Subject: Desktop hot-air engine for schools

Hello,

We supply physics apparatus to secondary schools. Teachers ask us for a small hot-air (Stirling) engine that runs on laboratory alcohol, turns a generator and lights an LED, so that a class sees heat become motion and then electricity. Pupils should be able to watch as much of the mechanism as possible, above all what happens at the hot end. We expect to sell 3,000 a year.

The finished engine, burner included, goes back into a storage compartment 165 mm long, 85 mm wide and 95 mm high. It should weigh no more than 600 g, because teachers carry a class set on one tray. It is used indoors, on laboratory benches that it must not scratch.

The teacher lights the burner and should be able to start the engine with one flick of a finger within a minute. There is no mains supply or battery. At 1,000 turns a minute we want at least 3 V at the LED, so that it is clearly lit and pupils can put a voltmeter across it. One filling of the burner should last at least 15 minutes, and the burner must come out for filling without tools.

School technicians do the repairs. They must be able to replace whatever perishes or breaks first using small hand tools.

We assemble in our own workshop. We and our regular suppliers can mill, turn, grind, heat-treat, cut and form sheet, cast, mould plastics, weld, plate and paint, and we buy glassware and catalogue parts.

Regards,
Product manager, teaching apparatus

The designer's answer:

## What the flame and the finger must do

I plan for a hot end near 400 °C, a cold end near 80 °C and a pressure swing of 0.3 bar. These are estimates to be tested. They set the load cases:

- **Piston:** a 12 mm bore has 113 mm², so 0.03 N/mm² gives 3.4 N.
- **Hot tube:** an 18 mm tube has 254 mm², so the same pressure pushes it off with 7.6 N.
- **Starting:** I allow a 5 N finger push at the wheel.
- **Electrical:** the LED takes about 7 mA at 3.9 V, or 27 mW. That is 1.6 mJ a turn at 1,000 rpm. I estimate 32 mJ a turn from the cycle before losses, so most of it can go to friction.

## Two cylinders on one shaft

| Choice | Option | Result |
|---|---|---|
| Cylinders | Two working pistons, one hot | The hot one needs a close running fit beside the flame |
| | Displacer and piston in one bore | The displacer rod must seal through the moving piston, where the wrist pin sits |
| | **Displacer and piston side by side** | The close fits, of the piston and the displacer's rod, are both at the cold end; the displacer runs free |
| Their angle | Power cylinder upright, one crank pin | Its closed end is 70 mm from the shaft: 63.6 + 70.2 = 134 mm high, against 95 |
| | **Both flat, two pins 90° apart** | 83.4 mm high |
| Hot tube | Stainless steel, 0.8 mm wall | Hides the displacer; conducts about 10 W to the cold end |
| | **Borosilicate glass, same wall** | Displacer visible; conducts about 0.8 W |
| Generator drive | Direct | 6 V × 1,000/7,500 = 0.8 V |
| | Friction wheel on the flywheel | Needs a raised motor bracket, and its pressing force adds drag |
| | **Belt, 5.1 to 1** | 4.1 V without slip; rated 3.9 V |

The conduction figures use 43 mm² of tube wall, 320 K and the 22 mm from flame to cooler.

## The lamp sets the height

Lamp and wick reach 48.5 mm above the bench. With 6.1 mm of flame room and a tube radius of 9 mm, the shaft comes to 63.6 mm.

The motor lies on the base between two posts 35 mm apart. A deck joins these to two upper posts 15 mm apart. Only 0.6 mm remains between the motor's crown and the deck, so the upper posts' screw heads, 1.65 mm high, go to either side of the crown. Single 47 mm posts would also clear the motor, but the deck ties the pairs together and roughly halves their free length.

## Moving the air

Both cranks have an 8 mm throw, so both strokes are 16 mm. The piston sweeps 1.8 cm³ and the 14.5 mm displacer 2.6 cm³.

The displacer has a nominal 0.95 mm of air all round; I estimate that play can take up to 0.64 mm of it on one side. It stops 0.8 mm from the cooler floor and 2.1 mm from the glass dome. At the cooler end the air still enters the 3 mm duct through π × 3 × 0.8 = 7.5 mm², more than the 4.9 mm² of the 2.5 mm port.

The port crosses the frame between the cylinders. O-rings squeezed 25% seal its two faces. Two more, squeezed 20%, hold and seal the glass.

The piston runs with 0.03 mm on the diameter and no ring, to keep friction low. The power rod is 40 mm between centres and slopes at most 11.5°, so side thrust stays at 3.4 × tan 11.5° = 0.7 N.

The displacer is a closed glass tube on an aluminium plug. Hot aluminium in a tight glass mouth would burst it, so the plug enters by a short step with 1 mm of soft silicone round it.

## Carrying the engine past dead centre

The aluminium flywheel, 39.5 mm across, has about 4.1 kg·mm² and the brass crank pulley 3.5. Together they store 42 mJ at 1,000 rpm, more than one turn's work. An aluminium pulley would bring this down to 29 mJ. Two flats on the shaft, 90° apart, fix the crank phase under the set screws.

## Making 3,000 a year

At this volume I cut sheet by laser and machine the rest from bar, without casting or blanking tools.

| Pieces | Material | Process and what it asks |
|---|---|---|
| Base, deck, burner ring | Stainless 304, 1.9 mm | Laser; the base's threads are tapped in a jig |
| Strap | Stainless 304, 0.61 mm | Laser, form, roll; holes clear of the bends |
| Power rod, displacer link | Stainless 304, 1.21 mm | Laser, then ream the eyes |
| Frame | Aluminium 6061 | Mill; one through bore for both bearings |
| Flywheel | Aluminium 6061 | Turn bore and face in one chucking; mill the recess |
| Crank pulley, generator pulley | Brass C360 | Turn groove and bore together |
| Shaft, displacer rod | Stainless 303 | Turn, cut flats or threads, then grind |
| Piston | Stainless 420 | Turn, harden, grind; no cross hole |
| Power cylinder, cooler | Brass C360 | Turn and bore, then mill the flat and drill the ports |
| Piston yoke; clevis | Aluminium 6061; brass C360 | Turn, slot, ream in a jig |
| Guide bush, crank bushes, wick holder | Brass C360 | Turn from bar |
| Displacer plug | Aluminium 6061 | Turn and tap |

Bought parts are the glassware, motor, LED with built-in resistor, belt, O-rings, flanged bearings, posts, dowels, screws, nuts, rubber feet and wick.

## Putting it together

1. Fit feet, burner ring and lower posts to the base. Solder the LED to the motor and strap the motor down.
2. Build the hot side: guide bush, O-rings, clevis with link and rod, displacer, hot tube.
3. Build the cold side: pin the rod to the yoke, bond the yoke in the piston, slide the piston into the cylinder.
4. Bond the bearings into the frame, fit shaft and wheels, then upper posts and deck. Set this on the lower posts and tighten the nuts.
5. Fit the small pulley and belt.
6. Lay in the port seals. Two long screws pass through cylinder and frame and draw up the cooler.
7. Screw in the crank pins. Only the front one gets threadlocker; the link's drag tightens the rear one, which comes out to change the belt.
8. Slide in the filled lamp.

## Check against the brief

| Target | Verdict |
|---|---|
| 165 × 85 × 95 mm | Met: 147.8 × 75 × 83.4 |
| 600 g | Met: 530 g, or about 540 g with the lamp filled |
| Mechanism visible | Met at the hot end, cranks and rods; the piston is hidden in brass, and the buyer must still say whether seeing its rod is enough |
| No scratching | Met: rubber feet 5.8 mm high; the longest screw end hangs 3.5 mm below the base |
| Finger start within a minute | To be tested |
| 3 V at 1,000 rpm | 3.9 V calculated; to be tested. A voltmeter's probes reach the motor's two bare tags at the front, 18 mm apart |
| 15 minutes a filling | To be tested; 10 ml holds about 210 kJ, enough for 230 W over that time |
| Lamp out without tools | Met: lift it 4 mm and slide it out |
| Technician repairs | Met for belt, hot tube, displacer with plug, wick and bearings; missed for the LED, which needs a soldering iron. Before release, the LED must get a socket; where that sits, and what takes the push of a new LED, is still to be worked out. The bearings are bonded in, so we sell a spare frame with them and the shaft ready bonded in; the wheels change over by their set screws |

Weak spots. Before release the first two must be mended and the tests named here passed; I accept the rest:

- The lamp's holder and bottle sit loose, which vents the lamp, but it spills if knocked over, and the bottle can fall out of its ring, which is only 1.9 mm deep. The engine must not be carried or tilted while lit. A lamp that is safe when tipped is missed: before release, the holder must close the bottle but for a fine vent, a clip worked by hand must hold the bottle to the base, and the lit lamp must pass a tipping test. Still to be worked out are how a seal and the vent share the 2.5 mm of brass round the wick, how fine the vent can be before the warm alcohol builds up pressure, and how the clip is fixed to the base and let go by hand. The model has neither the closed holder, nor the clip, nor the LED's socket.
- The flywheel overhangs the base by 2.75 mm and can be knocked. The base must reach past it: at 151 mm long it would, and still fit the compartment.
- Production scatter can open the piston clearance to about 0.06 mm. Holding it under 0.04 needs matched pairs. Leakage grows with the cube of the gap, so 0.06 mm leaks eight times as much as 0.03: pistons and cylinders must be paired by size unless an engine that loose passes the finger-start test.
- The piston skirt leaves the bore by 5.2 mm at the outer dead centre.
- The cylinder has no dowel. Its screw holes let it set about 1° off, in the plane in which the rod swings.
- The belt's outer corner stretches 22% round the small pulley (0.71/3.2), so it is a wear part.
- The O-rings' grip on the glass against 7.6 N must be tested, as must the displacer's glass at 150 °C, where I estimate 6.6 MPa against 7 allowed.
- Above about 2,000 rpm the LED passes its 30 mA limit. A run at full flame must show that the engine stays below that.

design.py (build123d, millimetres) builds the pieces and their assembly, and ends with product, the parts list, where each made piece names the folder of its shop programs. Its other words: bodies: what moves as one, the first standing still; joins: how the copies of a body hold; joints: a tree, each at 0 in the pose drawn; flexible: thin and springy; loops: pins that close a linkage; couples: gears, screws, belts and cables; order: each copy with the way it comes from, and how far; show: about six seconds of the product at work; gas: the working gas of a hot-air engine; yearly: how many are made in a year; spec: the ratings, loads, sizes and flows of such a product. Part 1 of 2:

FILE: design.py
"""Desktop hot-air engine, gamma type, with a spirit burner, a belt-driven generator and an LED."""
from math import acos, atan2, cos, degrees, hypot, radians, sin, sqrt, tan

from build123d import *


# Threads: pitch and clearance hole
PITCH = {1.6: 0.35, 2: 0.4, 2.5: 0.45, 3: 0.5, 4: 0.7}
CLEAR = {2.5: 2.8, 3: 3.4, 4: 4.5}
CLOSE_HOLE = 3.2  # ISO 273 fine: the two cylinder screws also line the cylinders up
EDGE = 0.3  # broken edge of turned pieces
RUN_FIT, PRESS_FIT, RETAINED_FIT, GLUE_FIT = 0.03, 0.01, 0.02, 0.15  # on the diameter; retained: play for retaining compound

# Base and stand
PLATE_T = 1.9
BASE_L, BASE_R = 145, 6
BASE_W = 75
FOOT_W, FOOT_TIP, FOOT_H, FOOT_X, FOOT_Y = 12.7, 7.6, 5.8, 62, 27
STAND_X = -23.3
POST_AF, STUD_L = 4.7, 6  # M3 hexagon standoffs
LOWER_H, LOWER_PITCH, UPPER_H, UPPER_PITCH = 25, 35, 20, 15
DECK_L, DECK_R = 42.5, 3
DECK_W = 10

# Frame, measured from the shaft
SHAFT_X, SHAFT_D = -55.5, 4
FRAME_H, SCREW_X, SCREW_PITCH = 18, 65, 10.5
FRAME_T, FRAME_TAIL, FRAME_NOSE, FRAME_TAP = 9, 8, 70, 7.5
PORT_D, DUCT_D = 2.5, 3  # air port
PORT_RING, PORT_CORD, SEAL_D, SEAL_DEPTH = 3.5, 1, 5.4, 0.75  # O-rings 3.5 x 1, gripped by recesses 0.1 under their outside
BEARING_D, BEARING_W, INNER_RING_D, FLANGE_D, FLANGE_T = 9, 4, 5.2, 10.3, 1  # ball bearing F684ZZ
SHAFT_L, SHAFT_FLAT, SHAFT_FLAT_W = 25.5, 1.6, 4

# Wheels and rods
THROW, CRANK_ANGLE = 8, 63.5
PHASE = 90  # the displacer leads the piston
WHEEL_D, RECESS_D, RECESS_DEPTH, HUB_D = 39.5, 30, 2, 19.5
WHEEL_T, BOSS_D, BOSS_H, END_PLAY = 7.4, 5.1, 0.4, 0.05  # the boss meets the inner ring only
SET_M, SET_L, SET_SEAT, WHEEL_SET_Z, PULLEY_SET_Z = 2.5, 5, 8, 2.9, 5.3
TAP_ROOM = 3.2  # the flywheel's deep hole clears the tap's shank
PULLEY_D, PULLEY_T, BELT_GROOVE_H = 33.5, 3.2, 1.1  # with a 90 degree vee groove
PIN_M, PIN_L, PIN_TAP = 1.6, 5, 4  # crank pin ISO 4762
BUSH_D, BUSH_L, BUSH_FLANGE_D, BUSH_FLANGE_T = 2.5, 1.8, 4, 0.3
BUSH_BORE, BUSH_SINK = 1.7, 2  # countersunk for the fillet under the crank pin's head
ROD_L, ROD_WAIST, ROD_T, EYE_D = 40, 2.8, 1.21, 4.1
LINK_L = 30
FORK_W, FORK_PIN, FORK_DEPTH, WRIST_D = 1.6, 3, 6, 2  # slot for a rod's eye on an ISO 2338 dowel

# Power cylinder and piston
BODY_D, BODY_EDGE, GROOVE_W = 24, 0.6, 3
CYL_X, CYL_L, CYL_GROOVES, CYL_GROOVE_D = -20.3, 35, (8, 18), 20
CBORE_D = 6
FLAT, CBORE_SEAT, BORE, BORE_DEPTH = 9.5, 6.5, 12, 27.2
PISTON_L, PISTON_BORE, PISTON_SEAT, HOLLOW_D, CROWN_T = 15.4, 10, 12, 8, 1.4
YOKE_L, YOKE_D, YOKE_LAND, VENT_D = 13, 8, 4.5, 1.5

# Cooler, hot tube and displacer
COOLER_X, COOLER_L, COOLER_GROOVES, COOLER_GROOVE_D = 5.3, 23.2, (8, 14.2), 21
COOLER_FLOOR, COOLER_TAP, COOLER_PORT_R = 6.7, 7, 5.5
TUBE_D, TUBE_L = 18, 43
TUBE_WALL, TUBE_BEVEL, TUBE_LEAD = 0.8, 0.4, 1.1  # the mouth has a 20 degree lead-in for the O-rings
TUBE_SEAT, TUBE_SEAT_D = 10.2, 18.15
TUBE_CORD, RING_AT, RING_D, RING_W = 1.5, (12.6, 20.6), 20.4, 2  # O-rings 18 x 1.5
GUIDE_D, GUIDE_L, GUIDE_SEAT_D = 7.5, 11, 6
STEM_D, STEM_L, STEM_M, STEM_THREAD, RELIEF_D, RELIEF_W = 4, 35.3, 2.5, 5, 1.9, 1.3
CLEVIS_D, CLEVIS_L, CLEVIS_TAP = 6, 14, 5.7
DISPLACER_D, DISPLACER_WALL, DISPLACER_L = 14.5, 0.5, 23.5
PLUG_L = 5.3
PLUG_D, PLUG_RIM_T = 11.5, 3.3  # the step takes a short, thick bead of silicone, so the hot plug can't burst the glass

# Generator, strap and lamp
MOTOR_D = 24.4  # can of a 370-size motor
MOTOR_L, MOTOR_Y, ROTOR_D, ROTOR_L = 30.8, 2.5, 2, 10.5
CAP_T, TAG_X, TAG_Z, TAG_L, TAG_T = 0.8, 8.8, 2, 3.8, 0.4
DIMPLE_D, DIMPLE_H, DIMPLE_PITCH = 0.4, 0.06, 0.9
SHEAVE_D, SHEAVE_L, SHEAVE_GROOVE_Z, SHEAVE_FIT = 7.2, 7, 1.7, 0.02  # slides on the motor's 2 mm shaft
GRUB_M, GRUB_L, GRUB_Z = 2, 3, 4.9  # its set screw
BELT_T = 1  # square, and runs corner down
STRAP_L, STRAP_T, STRAP_PITCH, STRAP_Y, STRAP_BEND, STRAP_ANGLE = 68, 0.61, 55, -18, 3.5, 85
STRAP_SOLE, STRAP_RAMP = 11, 6  # the soles are screwed flat; the feet rise from them by this angle, and spring the crown onto the motor
STRAP_W, STRAP_NIP, STRAP_FREE = 12, 0.1, 3  # the crown sits low, and the heels are overbent by this angle
LED_X, LED_Z, LED_OUT, LEAD_D, LEAD_PITCH = -1.8, 6.2, 3.2, 0.5, 2.54

# Burner
BURNER_X, BURNER_RING_D, BURNER_RING_BORE, BURNER_PITCH = 50.5, 44, 30.8, 37.4
BOTTLE_D, BOTTLE_H, BOTTLE_WALL, SHOULDER_H, SHOULDER_R = 30, 30, 1.2, 22, 6.8
NECK_D, NECK_BORE, NECK_R, LIP_D, LIP_H = 14.6, 10.6, 0.8, 16.8, 3.5
CONE_D, CONE_TIP_D, CONE_H, CONE_LAND, SPIGOT_D, SPIGOT_L, WICK_HOLE = 14.6, 6, 5.6, 1, 10, 8, 5
WICK_D, WICK_CURL, WICK_LAY, TUFT_H = 6.4, 4.6, 22, 5

# Places that follow from the sizes
BASE_Z = FOOT_H + PLATE_T
DECK_Z = BASE_Z + LOWER_H
FRAME_Z = DECK_Z + PLATE_T + UPPER_H
AXIS_Z = FRAME_Z + FRAME_H / 2
AXIS_Y = FRAME_T / 2 + FLAT
MOTOR_Z = BASE_Z + MOTOR_D / 2
WHEEL_Y = FRAME_T / 2 + FLANGE_T + END_PLAY
BELT_Y = WHEEL_Y + BOSS_H + PULLEY_T / 2
CYL_PORT = SHAFT_X + SCREW_X - CYL_X
COOLER_PORT = SHAFT_X + SCREW_X - COOLER_X
COOLER_FLAT_L = SHAFT_X + FRAME_NOSE - COOLER_X  # the flat's end butts against the frame's nose, which squares the cooler
CHAMBER_D = TUBE_D - 2 * TUBE_WALL
EYE_BORES = (BUSH_D, WRIST_D + RUN_FIT)  # big end, small end
UP = (Align.CENTER, Align.CENTER, Align.MIN)
DOWN = (Align.CENTER, Align.CENTER, Align.MAX)


def pair(pitch, middle=0):
    return middle - pitch / 2, middle + pitch / 2


def polar(r, angle):
    return Vector(r * cos(radians(angle)), r * sin(radians(angle)))


LOWER_AT = [(x, 0) for x in pair(LOWER_PITCH, STAND_X)]
STRAP_AT = [(x, STRAP_Y) for x in pair(STRAP_PITCH, STAND_X)]
BURNER_AT = [(BURNER_X, y) for y in pair(BURNER_PITCH, AXIS_Y)]
DECK_HOLES = [(x, 0) for x in pair(LOWER_PITCH) + pair(UPPER_PITCH)]
FRAME_POSTS = pair(UPPER_PITCH, STAND_X - SHAFT_X)
SHAFT_FLATS = ((WHEEL_Y + WHEEL_SET_Z, 180), (-WHEEL_Y - PULLEY_SET_Z, 180 - PHASE))  # place, direction


def rims(part, d, *heights):
    """The round edges of one diameter at the given heights."""
    return [e for e in part.edges().filter_by(GeomType.CIRCLE)
            if abs(2 * e.radius - d) < 1e-4 and any(abs(e.arc_center.Z - z) < 1e-4 for z in heights)]


def drilled(d, depth):
    """A blind hole down from z = 0 that ends in the drill's point."""
    with BuildPart() as hole:
        with BuildSketch(Plane.XZ):
            Polygon((0, 0), (0, -depth - d / 2 / tan(radians(59))), (d / 2, -depth), (d / 2, 0), align=None)
        revolve(axis=Axis.Z)
    return hole.part


def tapped(m, depth):
    """A blind thread down from z = 0, drilled two pitches deeper."""
    core = drilled(m - PITCH[m], depth + 2 * PITCH[m])
    with BuildPart() as hole:
        Cylinder(m / 2, depth, align=DOWN)
        add(core)
    return hole.part


def facing(point, outward):
    """A place on a face, with z pointing out of the metal."""
    return Plane(origin=point, z_dir=outward).location


# ---------------------------------------------------------------- sheet pieces
def make_base():
    with BuildPart() as base:
        with BuildSketch():
            RectangleRounded(BASE_L, BASE_W, BASE_R)
            for places, d in ((LOWER_AT, CLEAR[3]), (STRAP_AT, 4), (BURNER_AT, 3)):
                with Locations(places):
                    Circle(d / 2, mode=Mode.SUBTRACT)
        extrude(amount=PLATE_T)
    return base.part


def make_deck():
    with BuildPart() as deck:
        with BuildSketch():
            RectangleRounded(DECK_L, DECK_W, DECK_R)
            with Locations(DECK_HOLES):
                Circle(CLEAR[3] / 2, mode=Mode.SUBTRACT)
        extrude(amount=PLATE_T)
    return deck.part


def make_burner_ring():
    with BuildPart() as plate:
        with BuildSketch():
            Circle(BURNER_RING_D / 2)
            Circle(BURNER_RING_BORE / 2, mode=Mode.SUBTRACT)
            with GridLocations(0, BURNER_PITCH, 1, 2):
                Circle(CLEAR[3] / 2, mode=Mode.SUBTRACT)
        extrude(amount=PLATE_T)
    return plate.part


def flat_rod(length):
    """Two eyes, joined by hollow flanks that run out tangent to them."""
    r, waist, middle = EYE_D / 2, ROD_WAIST / 2, length / 2
    flank_r = (middle ** 2 + waist ** 2 - r ** 2) / (2 * (r - waist))
    meets = degrees(atan2(waist + flank_r, middle))
    with BuildPart() as rod:
        with BuildSketch():
            with BuildLine():
                big = ThreePointArc([polar(r, t) for t in (meets, 180, -meets)])
                small = ThreePointArc([Vector(length, 0) - polar(r, t) for t in (-meets, 180, meets)])
                ThreePointArc(big @ 0, (middle, waist), small @ 0)
                ThreePointArc(big @ 1, (middle, -waist), small @ 1)
            make_face()
            for x, bore in zip((0, length), EYE_BORES):
                with Locations((x, 0)):
                    Circle(bore / 2, mode=Mode.SUBTRACT)
        extrude(amount=ROD_T / 2, both=True)
    return rod.part


def make_power_rod():
    return flat_rod(ROD_L)


def make_displacer_link():
    return flat_rod(LINK_L)


def strap_sides():
    """Lengths of the strap's ramp and of its leg."""
    a, b, r, bend = radians(STRAP_ANGLE), radians(STRAP_RAMP), MOTOR_D / 2, STRAP_BEND + STRAP_T
    across = STRAP_L / 2 - STRAP_SOLE - (r + bend) * sin(a)
    up = r - STRAP_NIP + r * cos(a) - bend * (1 - cos(a))
    return (across * sin(a) - up * cos(a)) / sin(a - b), (up * cos(b) - across * sin(b)) / sin(a - b)


def make_strap():
    ramp, leg = strap_sides()
    with BuildPart() as strap:
        with BuildSketch(Plane.XZ):
            with BuildLine():
                sole = PolarLine((-STRAP_L / 2, STRAP_T / 2), STRAP_SOLE, 0)
                toe = JernArc(sole @ 1, sole % 1, STRAP_BEND + STRAP_T / 2, STRAP_RAMP)
                rise = PolarLine(toe @ 1, ramp, STRAP_RAMP)
                heel = JernArc(rise @ 1, rise % 1, STRAP_BEND + STRAP_T / 2, STRAP_ANGLE - STRAP_RAMP)
                side = PolarLine(heel @ 1, leg, STRAP_ANGLE)
                JernArc(side @ 1, side % 1, (MOTOR_D + STRAP_T) / 2, -2 * STRAP_ANGLE)
                mirror([sole, toe, rise, heel, side], Plane.YZ)
            trace(line_width=STRAP_T)
        extrude(amount=STRAP_W / 2, both=True)
        with GridLocations(STRAP_PITCH, 0, 2, 1):
            Hole(CLEAR[4] / 2)
    return strap.part


# ---------------------------------------------------------------- frame and crank
def make_frame():
    """Origin on the shaft's axis, in the middle of the bar."""
    post_hole = tapped(3, FRAME_TAP)
    with BuildPart() as frame:
        with BuildSketch(Plane.XZ):
            with Locations((-FRAME_TAIL, 0)):
                Rectangle(FRAME_TAIL + FRAME_NOSE, FRAME_H, align=(Align.MIN, Align.CENTER))
            Circle((BEARING_D + RETAINED_FIT) / 2, mode=Mode.SUBTRACT)
            with Locations((SCREW_X, 0)):
                Circle(PORT_D / 2, mode=Mode.SUBTRACT)
                with GridLocations(0, SCREW_PITCH, 1, 2):
                    Circle(CLOSE_HOLE / 2, mode=Mode.SUBTRACT)
        extrude(amount=FRAME_T / 2, both=True)
        with Locations([facing((SCREW_X, y, 0), (0, y, 0)) for y in pair(FRAME_T)]):
            Hole(SEAL_D / 2, SEAL_DEPTH)
        with Locations([facing((x, 0, -FRAME_H / 2), (0, 0, -1)) for x in FRAME_POSTS]):
            add(post_hole, mode=Mode.SUBTRACT)
    return frame.part


def make_shaft():
    """The flats for the two set screws fix the phase."""
    with BuildPart() as shaft:
        Cylinder((SHAFT_D - RETAINED_FIT) / 2, SHAFT_L)
        chamfer(shaft.edges().filter_by(GeomType.CIRCLE), EDGE)
        for z, angle in SHAFT_FLATS:
            with Locations(Rot(0, 0, angle) * Pos(SHAFT_FLAT, 0, z)):
                Box(1, SHAFT_D, SHAFT_FLAT_W, align=(Align.MIN, Align.CENTER, Align.CENTER), mode=Mode.SUBTRACT)
    return shaft.part


def crank_holes(set_z, access_d):
    """What both wheels have cut out: the shaft's bore, the crank pin's thread and the set screw's hole opposite."""
    pin_hole = tapped(PIN_M, PIN_TAP)
    with BuildPart() as holes:
        Cylinder(SHAFT_D / 2, WHEEL_T, align=UP)
        with Locations((THROW, 0, WHEEL_T)):
            add(pin_hole)
        with Locations(facing((-SET_SEAT, 0, set_z), (-1, 0, 0))):
            Cylinder(SET_M / 2, SET_SEAT, align=DOWN)
            Cylinder(access_d / 2, WHEEL_D / 2 - SET_SEAT, align=UP)
    return holes.part


def make_flywheel():
    holes = crank_holes(WHEEL_SET_Z, TAP_ROOM)
    with BuildPart() as wheel:
        with Locations((0, 0, BOSS_H)):
            Cylinder(WHEEL_D / 2, WHEEL_T - BOSS_H, align=UP)
        chamfer(wheel.edges().filter_by(GeomType.CIRCLE), EDGE)
        Cylinder(BOSS_D / 2, BOSS_H, align=UP)
        with BuildSketch(Plane.XY.offset(WHEEL_T)):
            Circle(RECESS_D / 2)
            Circle(HUB_D / 2, mode=Mode.SUBTRACT)
        extrude(amount=-RECESS_DEPTH, mode=Mode.SUBTRACT)
        chamfer(rims(wheel, RECESS_D, WHEEL_T) + rims(wheel, HUB_D, WHEEL_T), EDGE)
        add(holes, mode=Mode.SUBTRACT)
    return wheel.part


def ring(d, bore, width):
    """A plain ring that stands on z = 0."""
    with BuildPart() as piece:
        Cylinder(d / 2, width, align=UP)
        Hole(bore / 2)
    return piece.part


def belt_groove(d):
    """The vee in a rim of that diameter, about z = 0."""
    with BuildPart() as groove:
        with BuildSketch(Plane.XZ):
            with Locations((d / 2, 0)):
                RegularPolygon(BELT_GROOVE_H, 4)
        revolve(axis=Axis.Z)
    return groove.part


def make_crank_pulley():
    holes, groove = crank_holes(PULLEY_SET_Z, CLEAR[SET_M]), belt_groove(PULLEY_D)
    with BuildPart() as pulley:
        Cylinder(BOSS_D / 2, BOSS_H, align=UP)
        with Locations((0, 0, BOSS_H)):
            Cylinder(PULLEY_D / 2, PULLEY_T, align=UP)
            Cylinder(HUB_D / 2, WHEEL_T - BOSS_H, align=UP)
        chamfer(rims(pulley, HUB_D, WHEEL_T) + rims(pulley, PULLEY_D, BOSS_H, BOSS_H + PULLEY_T), EDGE)
        with Locations((0, 0, BOSS_H + PULLEY_T / 2)):
            add(groove, mode=Mode.SUBTRACT)
        add(holes, mode=Mode.SUBTRACT)
    return pulley.part


def make_crank_bush():
    """The crank pin clamps it to the wheel, and the rod's big end runs on it with a drop of light oil."""
    with BuildPart() as bush:
        Cylinder(BUSH_FLANGE_D / 2, BUSH_FLANGE_T, align=UP)
        Cylinder((BUSH_D - RUN_FIT) / 2, BUSH_L, align=UP)
        with Locations((0, 0, BUSH_L)):
            CounterSinkHole(BUSH_BORE / 2, BUSH_SINK / 2, counter_sink_angle=90)
    return bush.part


# ---------------------------------------------------------------- cold side
def grooved_body(length, grooves, groove_d):
    groove = ring(BODY_D, groove_d, GROOVE_W)
    with BuildPart() as body:
        Cylinder(BODY_D / 2, length, align=UP)
        chamfer(body.edges().filter_by(GeomType.CIRCLE), BODY_EDGE)
        with Locations([(0, 0, z) for z in grooves]):
            add(groove, mode=Mode.SUBTRACT)
    return body.part


def make_power_cylinder():
    """The mouth is at z = 0, and the flat faces +y."""
    body = grooved_body(CYL_L, CYL_GROOVES, CYL_GROOVE_D)
    axial, radial = drilled(DUCT_D, CYL_PORT + DUCT_D / 2), drilled(PORT_D, FLAT)
    with BuildPart() as cylinder:
        add(body)
        Hole(BORE / 2, BORE_DEPTH)
        chamfer(rims(cylinder, BORE, 0), EDGE)
        split(bisect_by=Plane.ZX.offset(FLAT), keep=Keep.BOTTOM)
        with Locations(Rot(180, 0, 0)):
            add(axial, mode=Mode.SUBTRACT)
        with Locations(facing((0, FLAT, CYL_PORT), (0, 1, 0))):
            add(radial, mode=Mode.SUBTRACT)
        with Locations([facing((x, -BODY_D / 2, CYL_PORT), (0, -1, 0)) for x in pair(SCREW_PITCH)]):
            CounterBoreHole(CLOSE_HOLE / 2, CBORE_D / 2, BODY_D / 2 - CBORE_SEAT)
    return cylinder.part


def make_piston():
    """The yoke seats on the step inside, and the hollow behind it takes spare glue."""
    with BuildPart() as piston:
        Cylinder((BORE - RUN_FIT) / 2, PISTON_L, align=UP)
        chamfer(piston.edges().filter_by(GeomType.CIRCLE), EDGE)
        Hole(PISTON_BORE / 2, PISTON_SEAT)
        Hole(HOLLOW_D / 2, PISTON_L - CROWN_T)
    return piston.part


def fork_cut():
    """The slot for a rod's eye, open at z = 0. The wrist pin slides through the near cheek and is pressed only into the far one, which lies on the anvil."""
    with BuildPart() as cut:
        Box(BORE, FORK_W, FORK_DEPTH, align=UP)
        with Locations(facing((0, 0, FORK_PIN), (0, -1, 0))):
            Cylinder((WRIST_D + RUN_FIT) / 2, BORE / 2, align=UP)
            Cylinder((WRIST_D - PRESS_FIT) / 2, BORE / 2, align=DOWN)
    return cut.part


def make_piston_yoke():
    """Only the land at its inner end is glued: the fork stands clear of the piston's wall, and the vent lets the air out."""
    fork = fork_cut()
    with BuildPart() as yoke:
        Cylinder(YOKE_D / 2, YOKE_L, align=UP)
        with Locations((0, 0, YOKE_L)):
            Cylinder((PISTON_BORE - GLUE_FIT) / 2, YOKE_LAND, align=DOWN)
        chamfer(yoke.edges().sort_by(Axis.Z)[-1], EDGE)
        Hole(VENT_D / 2)
        add(fork, mode=Mode.SUBTRACT)
    return yoke.part


# ---------------------------------------------------------------- hot side
def make_cooler():
    """The closed end is at z = 0, and the flat faces -y."""
    body = grooved_body(COOLER_L, COOLER_GROOVES, COOLER_GROOVE_D)
    groove, screw_hole = ring(RING_D, CHAMBER_D, RING_W), tapped(3, COOLER_TAP)
    axial = drilled(DUCT_D, COOLER_FLOOR - COOLER_PORT + DUCT_D / 2)
    radial = drilled(PORT_D, FLAT - COOLER_PORT_R)
    with BuildPart() as cooler:
        add(body)
        with Locations((0, 0, COOLER_L)):
            CounterBoreHole(CHAMBER_D / 2, TUBE_SEAT_D / 2, COOLER_L - TUBE_SEAT, COOLER_L - COOLER_FLOOR)
            Hole(GUIDE_SEAT_D / 2)
        chamfer(rims(cooler, TUBE_SEAT_D, COOLER_L), EDGE)
        with Locations([(0, 0, z - RING_W / 2) for z in RING_AT]):
            add(groove, mode=Mode.SUBTRACT)
        with Locations((0, -FLAT, 0)):
            Box(BODY_D, BODY_D, COOLER_FLAT_L, align=(Align.CENTER, Align.MAX, Align.MIN), mode=Mode.SUBTRACT)
        with Locations([facing((x, -FLAT, COOLER_PORT), (0, -1, 0)) for x in pair(SCREW_PITCH)]):
            add(screw_hole, mode=Mode.SUBTRACT)
        with Locations(facing((0, -FLAT, COOLER_PORT), (0, -1, 0))):
            add(radial, mode=Mode.SUBTRACT)
        with Locations((0, -COOLER_PORT_R, COOLER_FLOOR)):
            add(axial, mode=Mode.SUBTRACT)
    return cooler.part


def make_guide_bush():
    with BuildPart() as bush:
        Cylinder(GUIDE_D / 2, GUIDE_L, align=DOWN)
        Cylinder((GUIDE_SEAT_D - RETAINED_FIT) / 2, COOLER_FLOOR, align=UP)
        chamfer(bush.edges().sort_by(Axis.Z)[-1], EDGE)
        Hole(STEM_D / 2)
    return bush.part

def make_displacer_rod():
    with BuildPart() as rod:
        Cylinder((STEM_D - RUN_FIT) / 2, STEM_L)
        with Locations((0, 0, STEM_L / 2)):
            Cylinder(RELIEF_D / 2, RELIEF_W, align=UP)
        with Locations((0, 0, STEM_L / 2 + RELIEF_W)):
            Cylinder(STEM_M / 2, STEM_THREAD - RELIEF_W, align=UP)
        chamfer(rod.edges().sort_by(Axis.Z)[-1], EDGE)
        mirror(about=Plane.XY)
    return rod.part

def make_clevis():
    fork, rod_hole = fork_cut(), tapped(STEM_M, CLEVIS_TAP)
    with BuildPart() as clevis:
        Cylinder(CLEVIS_D / 2, CLEVIS_L, align=UP)
        chamfer(clevis.edges().sort_by(Axis.Z)[-1], EDGE)
        add(fork, mode=Mode.SUBTRACT)
        with Locations((0, 0, CLEVIS_L)):
            add(rod_hole, mode=Mode.SUBTRACT)
    return clevis.part


def make_displacer_plug():
    """The rod's wide shoulder squares it; until the rod is in, its hole vents the glass."""
    with BuildPart() as plug:
        Cylinder(DISPLACER_D / 2, PLUG_RIM_T, align=UP)
        Cylinder(PLUG_D / 2, PLUG_L, align=UP)
        chamfer(plug.edges().sort_by(Axis.Z)[-1], EDGE)
        Hole(STEM_M / 2)
    return plug.part


# ---------------------------------------------------------------- generator and burner
def make_generator_pulley():
    """Slid along the motor's shaft until the belt runs true, and held there by a set screw."""
    groove = belt_groove(SHEAVE_D)
    with BuildPart() as pulley:
        Cylinder(SHEAVE_D / 2, SHEAVE_L, align=UP)
        chamfer(pulley.edges().sort_by(Axis.Z)[0], EDGE)
        with Locations((0, 0, SHEAVE_GROOVE_Z)):
            add(groove, mode=Mode.SUBTRACT)
        Hole((ROTOR_D + SHEAVE_FIT) / 2)
        with Locations(facing((0, 0, GRUB_Z), (1, 0, 0))):
            Hole(GRUB_M / 2)
    return pulley.part


def make_wick_holder():
    with BuildPart() as holder:
        with BuildSketch(Plane.XZ):
            Polygon((0, -SPIGOT_L), (SPIGOT_D / 2, -SPIGOT_L), (SPIGOT_D / 2, 0), (CONE_D / 2, 0),
                    (CONE_D / 2, CONE_LAND), (CONE_TIP_D / 2, CONE_H), (0, CONE_H), align=None)
        revolve(axis=Axis.Z)
        chamfer(rims(holder, SPIGOT_D, -SPIGOT_L), EDGE)
        Hole(WICK_HOLE / 2)
    return holder.part


# ---------------------------------------------------------------- bought parts
def socket(af, depth):
    with BuildPart() as key:
        with BuildSketch():
            RegularPolygon(af / 2, 6, major_radius=False)
        extrude(amount=-depth)
    return key.part


def screw(m, length, head_d, head_h, land, recess):
    """The head is straight up to its land and rounded above it."""
    dome = head_h - land
    top_r = max(head_d / 2 - 1.3 * dome, m / 2.6)
    with BuildPart() as piece:
        with BuildSketch(Plane.XZ):
            with BuildLine():
                Polyline((top_r, head_h), (0, head_h), (0, -length), (m / 2, -length), (m / 2, 0), (head_d / 2, 0), (head_d / 2, land))
                RadiusArc((top_r, head_h), (head_d / 2, land), 1.6 * dome)
            make_face()
        revolve(axis=Axis.Z)
        chamfer(rims(piece, m, -length), 0.12 * m)
        with Locations((0, 0, head_h)):
            add(recess, mode=Mode.SUBTRACT)
    return piece.part


def make_cylinder_screw():
    key, point = socket(2.5, 1.6), drilled(2.2, 1.6)
    with BuildPart() as recess:
        add([key, point])
    return screw(3, 30, 5.5, 3, 2.75, recess.part)


def make_button_screw():
    return screw(3, 6, 5.7, 1.65, 0.3, socket(2, 1))


def make_strap_screw():
    with BuildPart() as cross:
        with PolarLocations(0, 2, angular_range=180):
            Box(4.2, 0.9, 1.7, align=DOWN)
    return screw(4, 6, 7.6, 2.6, 0.9, cross.part)


def make_crank_pin():
    return screw(PIN_M, PIN_L, 3, 1.6, 1.45, socket(1.5, 0.9))


def make_set_screw(m, length, key_af):
    key = socket(key_af, 0.4 * length)
    with BuildPart() as piece:
        Cylinder(m / 2, length, align=DOWN)
        chamfer(piece.edges().sort_by(Axis.Z)[0], 0.12 * m)
        add(key, mode=Mode.SUBTRACT)
    return piece.part


def make_dowel(length):
    with BuildPart() as pin:
        Cylinder(WRIST_D / 2, length, align=UP)
        chamfer(pin.edges().filter_by(GeomType.CIRCLE), 0.2)
    return pin.part


def make_nut():
    with BuildPart() as nut:
        Cylinder(3.2, 2.4, align=UP)
        chamfer(nut.edges().filter_by(GeomType.CIRCLE), 0.35)
        with BuildSketch():
            RegularPolygon(5.5 / 2, 6, major_radius=False)
        extrude(amount=2.4, mode=Mode.INTERSECT)
        Hole(3 / 2)
    return nut.part


def make_standoff(height):
    with BuildPart() as post:
        with BuildSketch():
            RegularPolygon(POST_AF / 2, 6, major_radius=False, rotation=30)
        extrude(amount=height)
        Cylinder(3 / 2, height + STUD_L, align=UP)
        chamfer(post.edges().sort_by(Axis.Z)[-1], EDGE)
        Hole(3 / 2, STUD_L + 1)
    return post.part


def make_bearing_outer():
    """The flange's inner face is z = 0."""
    with BuildPart() as outer:
        Cylinder(FLANGE_D / 2, FLANGE_T, align=UP)
        Cylinder(BEARING_D / 2, BEARING_W - FLANGE_T, align=DOWN)
        Hole(INNER_RING_D / 2 + 0.1)
    return outer.part


def make_o_ring(bore, cord):
    with BuildPart() as seal:
        Torus((bore + cord) / 2, cord / 2)
    return seal.part


def make_foot():
    with BuildPart() as foot:
        with BuildSketch():
            RectangleRounded(FOOT_W, FOOT_W, 0.6)
        with BuildSketch(Plane.XY.offset(-FOOT_H)):
            RectangleRounded(FOOT_TIP, FOOT_TIP, 0.6)
        loft()
    return foot.part


def make_test_tube(d, wall, length):
    with BuildPart() as tube:
        for r, mode in ((d / 2, Mode.ADD), (d / 2 - wall, Mode.SUBTRACT)):
            Cylinder(r, length - d / 2, align=UP, mode=mode)
            with Locations((0, 0, length - d / 2)):
                Sphere(r, arc_size1=0, align=UP, mode=mode)
    return tube.part


def make_hot_tube():
    glass = make_test_tube(TUBE_D, TUBE_WALL, TUBE_L)
    with BuildPart() as tube:
        add(glass)
        chamfer(rims(tube, TUBE_D, 0), TUBE_BEVEL, TUBE_LEAD, reference=tube.faces().sort_by(Axis.Z)[0])
    return tube.part


def make_bottle():
    with BuildPart() as bottle:
        for wall, neck, mode in ((0, NECK_D, Mode.ADD), (BOTTLE_WALL, NECK_BORE, Mode.SUBTRACT)):
            with BuildSketch(Plane.XZ) as half:
                r, top = BOTTLE_D / 2 - wall, SHOULDER_H - wall
                Polygon((0, wall), (r, wall), (r, top), (neck / 2, top), (neck / 2, BOTTLE_H), (0, BOTTLE_H), align=None)
                heel, shoulder = half.vertices().group_by(Axis.X)[-1].sort_by(Axis.Y)
                fillet(shoulder, SHOULDER_R - wall)
                fillet(heel, 1)
                fillet(half.vertices().sort_by_distance((neck / 2, top))[0], NECK_R)
            revolve(axis=Axis.Z, mode=mode)
        with BuildSketch(Plane.XY.offset(BOTTLE_H)):
            Circle(LIP_D / 2)
            Circle(NECK_BORE / 2, mode=Mode.SUBTRACT)
        extrude(amount=-LIP_H)
        fillet(rims(bottle, LIP_D, BOTTLE_H, BOTTLE_H - LIP_H), 0.5)
    return bottle.part


def make_wick():
    """In the bottle's frame: a laid tail curled on the floor, squeezed in the holder, frayed at the top."""
    under, top = BOTTLE_H - SPIGOT_L - 0.5, BOTTLE_H + CONE_H
    with BuildLine(Plane.XZ) as path:
        hang = Line((0, under), (0, BOTTLE_WALL + WICK_D / 2 + WICK_CURL + 0.2))
        JernArc(hang @ 1, hang % 1, WICK_CURL, -160)
    tail = path.wire()
    with BuildPart() as wick:  # the braid is drawn as six laid strands
        for t in (n / 16 for n in range(17)):
            with BuildSketch(Plane(tail @ t, (0, 1, 0), tail % t) * Rot(0, 0, 360 * t * tail.length / WICK_LAY)):
                Circle(WICK_D / 3)
                with PolarLocations(WICK_D * 0.3, 6):
                    Circle(WICK_D * 0.2)
        loft()
        with Locations((0, 0, under)):
            Cylinder(WICK_HOLE / 2 + 0.05, top - under + 1, align=UP)
        with Locations((0, 0, top + 0.3)):
            Cylinder(1.3, TUFT_H - 0.1, align=UP)
            with PolarLocations(1.7, 7):
                Cylinder(0.8, TUFT_H - 0.4, rotation=(12, 14, 0), align=UP)
    return wick.part


def make_terminal():
    with BuildPart() as tag:
        Box(1.5, TAG_T, TAG_L, align=UP)
    return tag.part


def make_brush_holder():
    """The motor's insulator: a disc behind the end cap, whose pads and pegs stand in the cap's windows."""
    with BuildPart() as holder:
        with Locations((0, 0, -CAP_T)):
            Cylinder(MOTOR_D / 2 - 1, 2, align=DOWN)
        with BuildSketch():
            with GridLocations(2 * TAG_X, 0, 2, 1):
                SlotOverall(6, 3, rotation=90)
            with GridLocations(17.2, 10, 2, 2):
                Circle(1.15)
            with PolarLocations(6.4, 2, start_angle=120):
                Circle(0.8)
            for start in (-15, 165):
                SlotArc(Edge.make_circle(4.5, start_angle=start, end_angle=start + 40), 0.9)
        extrude(amount=-CAP_T)
    return holder.part


def make_motor():
    """The end cap is z = 0, and the shaft leaves at the far end."""
    holder = make_brush_holder()
    dimples = [at for at in GridLocations(DIMPLE_PITCH, DIMPLE_PITCH, 24, 24)
               if 4.5 < at.position.length < 10.9 and holder.distance_to(at.position) > DIMPLE_D]
    with BuildPart() as motor:
        Cylinder(MOTOR_D / 2, MOTOR_L, align=DOWN)
        fillet(motor.edges().sort_by(Axis.Z)[0], 0.8)
        with BuildSketch():  # seam between can and cap, with its crimps
            Circle(MOTOR_D / 2 - 0.5)
            Circle(MOTOR_D / 2 - 0.8, mode=Mode.SUBTRACT)
            with PolarLocations(MOTOR_D / 2 - 0.8, 4, start_angle=45):
                Rectangle(0.5, 2)
            with Locations((MOTOR_D / 2 - 0.4, 0)):  # index notch
                Rectangle(1, 2.6)
        extrude(amount=-0.6, mode=Mode.SUBTRACT)
        Cylinder(3.9, 0.7, align=UP)
        Cylinder(3.15, 2, align=UP)
        fillet(motor.edges().sort_by(Axis.Z)[-1], 0.6)
        with Locations((0, 0, -MOTOR_L)):
            Cylinder(3.2, 1.7, align=DOWN)
            Hole((ROTOR_D + 0.06) / 2, 20)
        add(holder, mode=Mode.SUBTRACT)
        with Locations(dimples):
            Cone(DIMPLE_D / 8, DIMPLE_D / 2, DIMPLE_H, align=DOWN, mode=Mode.SUBTRACT)
    return motor.part


def make_rotor():
    with BuildPart() as rotor:
        Cylinder(ROTOR_D / 2, ROTOR_L, align=UP)
        Cylinder(ROTOR_D / 2, 19.9, align=DOWN)
    return rotor.part


def make_lead(side):
    """In the LED's frame: the post inside the lens, and the leg hooked round its tag and folded back."""
    x = side * LEAD_PITCH / 2
    knee, tag, lift = Vector(x, -0.6), Vector(side * TAG_X - LED_X, side * TAG_Z - LED_Z), (TAG_T + LEAD_D) / 2
    hook = [tag + (side * out, up) for out, up in ((-0.8, lift), (1.1, lift), (1.1, -lift), (-1.1, -lift))]
    with BuildPart() as lead:
        with BuildLine(Plane.XZ):
            FilletPolyline((x, 2.5), *[(p.X, p.Y) for p in (knee, *hook, hook[-1] + (knee - hook[0]) * 0.3)], radius=0.4)
        with BuildSketch(Plane.XY.offset(2.5)):
            with Locations((x, 0)):
                Circle(LEAD_D / 2)
        sweep()
        width = 2 if side > 0 else 1.1  # the cathode's anvil, the anode's post
        with Locations((side * (1.6 - width / 2), 0, 2.5)):
            Box(width, 0.6, 2, align=UP)
    return lead.part


def make_led():
    leads = [make_lead(-1), make_lead(1)]
    with BuildPart() as led:
        Cylinder(2.9, 1, align=UP)
        Cylinder(2.5, 6.1, align=UP)
        with Locations((0, 0, 6.1)):
            Sphere(2.5)
        add(leads, mode=Mode.SUBTRACT)
    return led.part


def make_belt():
    """About the crank pulley's axis, with the generator along +x."""
    span = hypot(STAND_X - SHAFT_X, AXIS_Z - MOTOR_Z)
    leaves = degrees(acos((PULLEY_D - SHEAVE_D) / 2 / span))
    corner = BELT_T / sqrt(2)
    big, small = (d / 2 - BELT_GROOVE_H + corner for d in (PULLEY_D, SHEAVE_D))
    with BuildPart() as belt:
        with BuildLine():
            a = ThreePointArc([polar(big, t) for t in (leaves, 180, -leaves)])
            b = ThreePointArc([polar(small, t) + (span, 0) for t in (leaves, 0, -leaves)])
            Line(a @ 0, b @ 0)
            Line(a @ 1, b @ 1)
        with BuildSketch(Plane(a @ 0, (0, 0, 1), a % 0)):
            RegularPolygon(corner, 4)
        sweep()
    return belt.part


# ---------------------------------------------------------------- assembly
def crank_train(angle, length, y):
    """Crank pin, wrist pin and the rod's place at a crank angle."""
    pin = Vector(SHAFT_X + polar(THROW, angle).X, y, AXIS_Z + polar(THROW, angle).Y)
    wrist = Vector(pin.X + sqrt(length ** 2 - (pin.Z - AXIS_Z) ** 2), y, AXIS_Z)
    return pin, wrist, Plane(origin=pin, x_dir=wrist - pin, z_dir=(0, -1, 0)).location


def along(x, y):
    return Pos(x, y, AXIS_Z) * Rot(0, 90, 0)


def stroke(wrist, length):
    return [SHAFT_X + length + end - wrist.X for end in (-THROW, THROW)]


POWER_PIN, POWER_WRIST, POWER_ROD = crank_train(CRANK_ANGLE, ROD_L, -AXIS_Y)
LINK_PIN, LINK_WRIST, LINK = crank_train(CRANK_ANGLE - PHASE, LINK_L, AXIS_Y)
FRONT, REAR, UNDER = Rot(90, 0, 0), Rot(-90, 0, 0), Rot(180, 0, 0)

if __name__ == "__main__":
    hub = Pos(SHAFT_X, 0, AXIS_Z)
    sides = (FRONT, REAR)
    flywheel = hub * FRONT * Pos(0, 0, WHEEL_Y) * Rot(0, 0, CRANK_ANGLE)
    pulley = hub * REAR * Pos(0, 0, WHEEL_Y) * Rot(0, 0, PHASE - CRANK_ANGLE)
    yoke = along(POWER_WRIST.X - FORK_PIN, -AXIS_Y)
    clevis = along(LINK_WRIST.X - FORK_PIN, AXIS_Y)
    plug = clevis * Pos(0, 0, CLEVIS_L + STEM_L)
    cooler = along(COOLER_X, AXIS_Y)
    port = Pos(SHAFT_X + SCREW_X, 0, AXIS_Z)
    cap = Pos(STAND_X, MOTOR_Y - MOTOR_L, MOTOR_Z) * FRONT
    rotor = Pos(STAND_X, MOTOR_Y, MOTOR_Z) * REAR
    sheave = rotor * Pos(0, 0, BELT_Y - MOTOR_Y - SHEAVE_GROOVE_Z)
    led = Pos(STAND_X + LED_X, MOTOR_Y - MOTOR_L - LED_OUT, MOTOR_Z + LED_Z)
    belt = Plane(origin=(SHAFT_X, BELT_Y, AXIS_Z), x_dir=(STAND_X - SHAFT_X, 0, MOTOR_Z - AXIS_Z), z_dir=(0, 1, 0)).location
    burner = Pos(BURNER_X, AXIS_Y, BASE_Z)
    uppers = pair(UPPER_PITCH, STAND_X)
    button = make_button_screw()

    assembly = Compound(children=[
        Pos(0, 0, FOOT_H) * make_base(),  # Base-1
        *[Pos(x, y, FOOT_H) * make_foot() for x in pair(2 * FOOT_X) for y in pair(2 * FOOT_Y)],  # Foot
        *[Pos(x, y, BASE_Z) * make_standoff(LOWER_H) for x, y in LOWER_AT],  # Lower standoff
        *[Pos(x, y, FOOT_H) * UNDER * button for x, y in LOWER_AT],  # Button screw
        Pos(STAND_X, 0, DECK_Z) * make_deck(),  # Deck-1
        *[Pos(x, y, DECK_Z + PLATE_T) * make_nut() for x, y in LOWER_AT],  # Nut
        *[Pos(x, 0, DECK_Z + PLATE_T) * make_standoff(UPPER_H) for x in uppers],  # Upper standoff
        *[Pos(x, 0, DECK_Z) * UNDER * button for x in uppers],  # Button screw
        hub * make_frame(),  # Frame-1
        *[hub * side * Pos(0, 0, FRAME_T / 2) * make_bearing_outer() for side in sides],  # Bearing outer ring
        *[hub * side * Pos(0, 0, FRAME_T / 2 + FLANGE_T - BEARING_W) * ring(INNER_RING_D, SHAFT_D, BEARING_W) for side in sides],  # Bearing inner ring
        hub * FRONT * Rot(0, 0, CRANK_ANGLE) * make_shaft(),  # Shaft-1
        flywheel * make_flywheel(),  # Flywheel-1
        pulley * make_crank_pulley(),  # Crank pulley-1
        *[wheel * facing((-SHAFT_FLAT - SET_L, 0, z), (-1, 0, 0)) * make_set_screw(SET_M, SET_L, 1.3) for wheel, z in ((flywheel, WHEEL_SET_Z), (pulley, PULLEY_SET_Z))],  # Set screw
        *[wheel * Pos(THROW, 0, WHEEL_T) * make_crank_bush() for wheel in (flywheel, pulley)],  # Crank bush
        *[wheel * Pos(THROW, 0, WHEEL_T + BUSH_L) * make_crank_pin() for wheel in (flywheel, pulley)],  # Crank pin
        POWER_ROD * make_power_rod(),  # Power rod-1
        LINK * make_displacer_link(),  # Displacer link-1
        along(CYL_X, -AXIS_Y) * make_power_cylinder(),  # Power cylinder-1
        yoke * make_piston_yoke(),  # Piston yoke-1
        yoke * Pos(0, 0, YOKE_L - PISTON_SEAT) * make_piston(),  # Piston-1
        Pos(POWER_WRIST) * REAR * Pos(0, 0, -YOKE_D / 2) * make_dowel(YOKE_D),  # Piston pin-1
        *[port * side * Pos(0, 0, (FRAME_T - SEAL_DEPTH) / 2) * make_o_ring(PORT_RING, PORT_CORD) for side in sides],  # Port seal
        *[port * Pos(0, -AXIS_Y - CBORE_SEAT, z) * FRONT * make_cylinder_screw() for z in pair(SCREW_PITCH)],  # Cylinder screw
        cooler * make_cooler(),  # Cooler-1
        cooler * make_guide_bush(),  # Guide bush-1
        *[cooler * Pos(0, 0, z) * make_o_ring(TUBE_D, TUBE_CORD) for z in RING_AT],  # Tube seal
        cooler * Pos(0, 0, TUBE_SEAT) * make_hot_tube(),  # Hot tube-1
        clevis * make_clevis(),  # Clevis-1
        Pos(LINK_WRIST) * REAR * Pos(0, 0, -CLEVIS_D / 2) * make_dowel(CLEVIS_D),  # Clevis pin-1
        clevis * Pos(0, 0, CLEVIS_L + STEM_L / 2) * make_displacer_rod(),  # Displacer rod-1
        plug * make_displacer_plug(),  # Displacer plug-1
        plug * Pos(0, 0, PLUG_RIM_T) * make_test_tube(DISPLACER_D, DISPLACER_WALL, DISPLACER_L),  # Displacer-1
        cap * make_motor(),  # Generator-1
        cap * make_brush_holder(),  # Generator brush holder-1
        *[cap * Pos(side * TAG_X, side * TAG_Z) * make_terminal() for side in (-1, 1)],  # Generator terminal
        rotor * make_rotor(),  # Generator shaft-1
        sheave * make_generator_pulley(),  # Generator pulley-1
        sheave * facing((ROTOR_D / 2 + GRUB_L, 0, GRUB_Z), (1, 0, 0)) * make_set_screw(GRUB_M, GRUB_L, 0.9),  # Pulley screw-1
        belt * make_belt(),  # Belt-1
        Pos(STAND_X, STRAP_Y, BASE_Z) * make_strap(),  # Strap-1
        *[Pos(x, y, BASE_Z + STRAP_T) * make_strap_screw() for x, y in STRAP_AT],  # Strap screw
        led * make_led(),  # LED-1
        led * make_lead(-1),  # LED anode-1
        led * make_lead(1),  # LED cathode-1
        burner * make_burner_ring(),  # Burner ring-1
        *[Pos(x, y, BASE_Z + PLATE_T) * button for x, y in BURNER_AT],  # Button screw
        burner * make_bottle(),  # Bottle-1
        burner * Pos(0, 0, BOTTLE_H) * make_wick_holder(),  # Wick holder-1
        burner * make_wick(),  # Wick-1
    ])


def thread(male, d, start, end):
    return {"male": male, "d": d, "pitch": PITCH[d], "from": [0, 0, start], "to": [0, 0, end]}


def made(folder, material, finish, *threads):
    return {"folder": folder, "material": material, "finish": finish, **({"threads": threads} if threads else {})}


def standoff(height):
    return {"bought": f"brass hex standoff M3 x {height} + {STUD_L}, male-female", "material": "brass", "finish": "brass",
            "threads": [thread(False, 3, 0, STUD_L + 1), thread(True, 3, height, height + STUD_L)]}


def put(*copies, way=None, travel=15, **more):
    return {"put": list(copies), **({"from": way, "travel": travel} if way else {}), **more}


STEEL, BRASS, ALU = "stainless steel 304", "brass C360", "aluminium 6061-T6"
BEARING = {"bought": "flanged ball bearing F684ZZ 4 x 9 x 4", "material": "steel", "finish": "steel"}
MOTOR = {"bought": "DC motor, 370 size, 6 V 7500 rpm 0.5 W, as generator", "material": "steel", "finish": "zinc steel"}
LAMP = "LED 5 mm white 5 V with built-in 150 ohm resistor, 30 mA at most"  # lights from 700 rpm of the engine; 7 mA at 1,000, 19 mA at 1,500
LEFT, RIGHT, NEAR, FAR, BELOW, ABOVE = [-1, 0, 0], [1, 0, 0], [0, -1, 0], [0, 1, 0], [0, 0, -1], [0, 0, 1]


def set_screw_way(angle):
    return [-polar(1, angle).X, 0, -polar(1, angle).Y]


product = {
    "name": "Hot-air engine with generator",

    "yearly": 3000,
    "pieces": {
        "Base": made("base", STEEL, "stainless steel"),
        "Deck": made("deck", STEEL, "stainless steel"),
        "Burner ring": made("burner_ring", STEEL, "stainless steel"),
        "Strap": {**made("strap", STEEL, "stainless steel"), "flexible": True},
        "Power rod": made("power_rod", STEEL, "stainless steel"),
        "Displacer link": made("displacer_link", STEEL, "stainless steel"),
        "Frame": made("frame", ALU, "aluminium"),
        "Shaft": made("shaft", "stainless steel 303", "steel"),
        "Flywheel": made("flywheel", ALU, "aluminium"),
        "Crank pulley": made("crank_pulley", BRASS, "brass"),  # its weight adds to the flywheel's

        "Crank bush": made("crank_bush", BRASS, "brass"),
        "Power cylinder": made("power_cylinder", BRASS, "brass"),
        "Piston": made("piston", "stainless steel 420", "steel"),
        "Piston yoke": made("piston_yoke", ALU, "aluminium"),
        "Cooler": made("cooler", BRASS, "brass"),
        "Guide bush": made("guide_bush", BRASS, "brass"),
        "Displacer rod": made("displacer_rod", "stainless steel 303", "steel",
                              *[thread(True, STEM_M, s * (STEM_L / 2 + RELIEF_W), s * (STEM_L / 2 + STEM_THREAD)) for s in (-1, 1)]),
        "Clevis": made("clevis", BRASS, "brass", thread(False, STEM_M, CLEVIS_L - CLEVIS_TAP, CLEVIS_L)),
        "Displacer plug": made("displacer_plug", ALU, "aluminium", thread(False, STEM_M, 0, PLUG_L)),
        "Generator pulley": made("generator_pulley", BRASS, "brass"),
        "Wick holder": made("wick_holder", BRASS, "brass"),
        "Foot": {"bought": "self-adhesive square rubber foot 12.7 x 5.8", "material": "rubber", "finish": "black rubber"},
        "Lower standoff": standoff(LOWER_H),
        "Upper standoff": standoff(UPPER_H),
        "Button screw": {"bought": "ISO7380 M3x6", "finish": "stainless steel"},
        "Nut": {"bought": "ISO4032 M3", "finish": "stainless steel"},
        "Cylinder screw": {"bought": "ISO4762 M3x30", "finish": "stainless steel"},
        "Strap screw": {"bought": "cross-recess round head screw M4 x 6, brass plated", "material": "steel", "finish": "brass",
                        "threads": [thread(True, 4, 0, -6)]},
        "Set screw": {"bought": "ISO4026 M2.5x5"},
        "Pulley screw": {"bought": "ISO4026 M2x3"},
        "Piston pin": {"bought": "ISO2338 2x8"},
        "Clevis pin": {"bought": "ISO2338 2x6"},
        "Crank pin": {"bought": "ISO4762 M1.6x5", "finish": "stainless steel"},
        "Bearing outer ring": BEARING,
        "Bearing inner ring": BEARING,
        "Port seal": {"bought": "silicone O-ring 3.5 x 1", "material": "silicone", "finish": "white rubber"},
        "Tube seal": {"bought": "silicone O-ring 18 x 1.5", "material": "silicone", "finish": "white rubber"},
        "Hot tube": {"bought": f"borosilicate test tube {TUBE_D} (+-0.1) x {TUBE_WALL}, {TUBE_L} long, mouth ground square and bevelled",
                     "material": "glass", "finish": "clear"},
        "Displacer": {"bought": f"borosilicate tube {DISPLACER_D} x {DISPLACER_WALL} of syringe grade, domed, {DISPLACER_L} long, mouth ground square",
                      "material": "glass", "finish": "clear"},
        "Generator": {**MOTOR, "grams": 45},
        "Generator brush holder": {**MOTOR, "material": "PA6", "finish": "black plastic"},
        "Generator terminal": {**MOTOR, "material": "brass", "finish": "tin"},
        "Generator shaft": MOTOR,
        "Belt": {"bought": "square rubber drive belt 1.0, 160 inside, fitted 6% stretched", "material": "rubber", "finish": "#e8a010 rubber"},
        "LED": {"bought": LAMP, "material": "epoxy", "finish": "clear"},
        "LED anode": {"bought": LAMP, "material": "copper", "finish": "tin"},
        "LED cathode": {"bought": LAMP, "material": "copper", "finish": "tin"},
        "Bottle": {"bought": "glass bottle 10 ml, 30 x 30", "material": "glass", "finish": "clear"},
        "Wick": {"bought": "braided cotton wick 6 mm", "material": "fabric", "finish": "#e6d5bd fabric"},  # cotton cord
    },
    "bodies": {
        "frame": ["Base-1"],
        "crank": ["Shaft-1", "Flywheel-1", "Crank pulley-1",
                  *[f"{piece}-{n}" for piece in ("Bearing inner ring", "Set screw", "Crank bush", "Crank pin") for n in (1, 2)]],
        "power rod": ["Power rod-1"],
        "piston": ["Piston-1", "Piston yoke-1", "Piston pin-1"],
        "link": ["Displacer link-1"],
        "displacer": ["Displacer-1", "Displacer plug-1", "Displacer rod-1", "Clevis-1", "Clevis pin-1"],
        "rotor": ["Generator shaft-1", "Generator pulley-1", "Pulley screw-1"],
    },
    "joins": [
        *[[f"Foot-{n}", "Base-1", "glue"] for n in (1, 2, 3, 4)],  # their own adhesive
        *[[f"Bearing outer ring-{n}", "Frame-1", "glue"] for n in (1, 2)],  # retaining compound, up to the flange
        *[[f"Bearing inner ring-{n}", "Shaft-1", "glue"] for n in (1, 2)],  # retaining compound
        ["Guide bush-1", "Cooler-1", "glue"],  # retaining compound for 175 C, up to the shoulder; it also seals
        ["Crank pin-1", "Flywheel-1", "glue"],  # threadlocker: this rod's drag would undo its screw; the rear one tightens, and is taken out to change the belt
        ["Set screw-1", "Flywheel-1", "glue"],  # threadlocker
        ["Set screw-2", "Crank pulley-1", "glue"],  # threadlocker
        ["Displacer rod-1", "Clevis-1", "glue"],  # threadlocker
        ["Displacer-1", "Displacer plug-1", "glue"],  # silicone for 250 C, cured in a sleeve that holds the glass in line with the plug's rim
        ["Piston yoke-1", "Piston-1", "glue"],  # epoxy, put in the piston just before the step
        *[["Hot tube-1", f"Tube seal-{n}", "press"] for n in (1, 2)],  # a push fit, held by the rings' friction
        ["Piston pin-1", "Piston yoke-1", "press"],
        ["Clevis pin-1", "Clevis-1", "press"],
        ["Strap-1", "Generator-1", "clamp"],
        ["LED anode-1", "Generator terminal-1", "solder"],  # plus when the motor turns clockwise, seen from its cap
        ["LED cathode-1", "Generator terminal-2", "solder"],
        ["Bottle-1", "Base-1", "rests"],
        ["Wick holder-1", "Bottle-1", "rests"],
        ["Wick-1", "Wick holder-1", "press"],  # the soft cord is squeezed in the hole
    ],
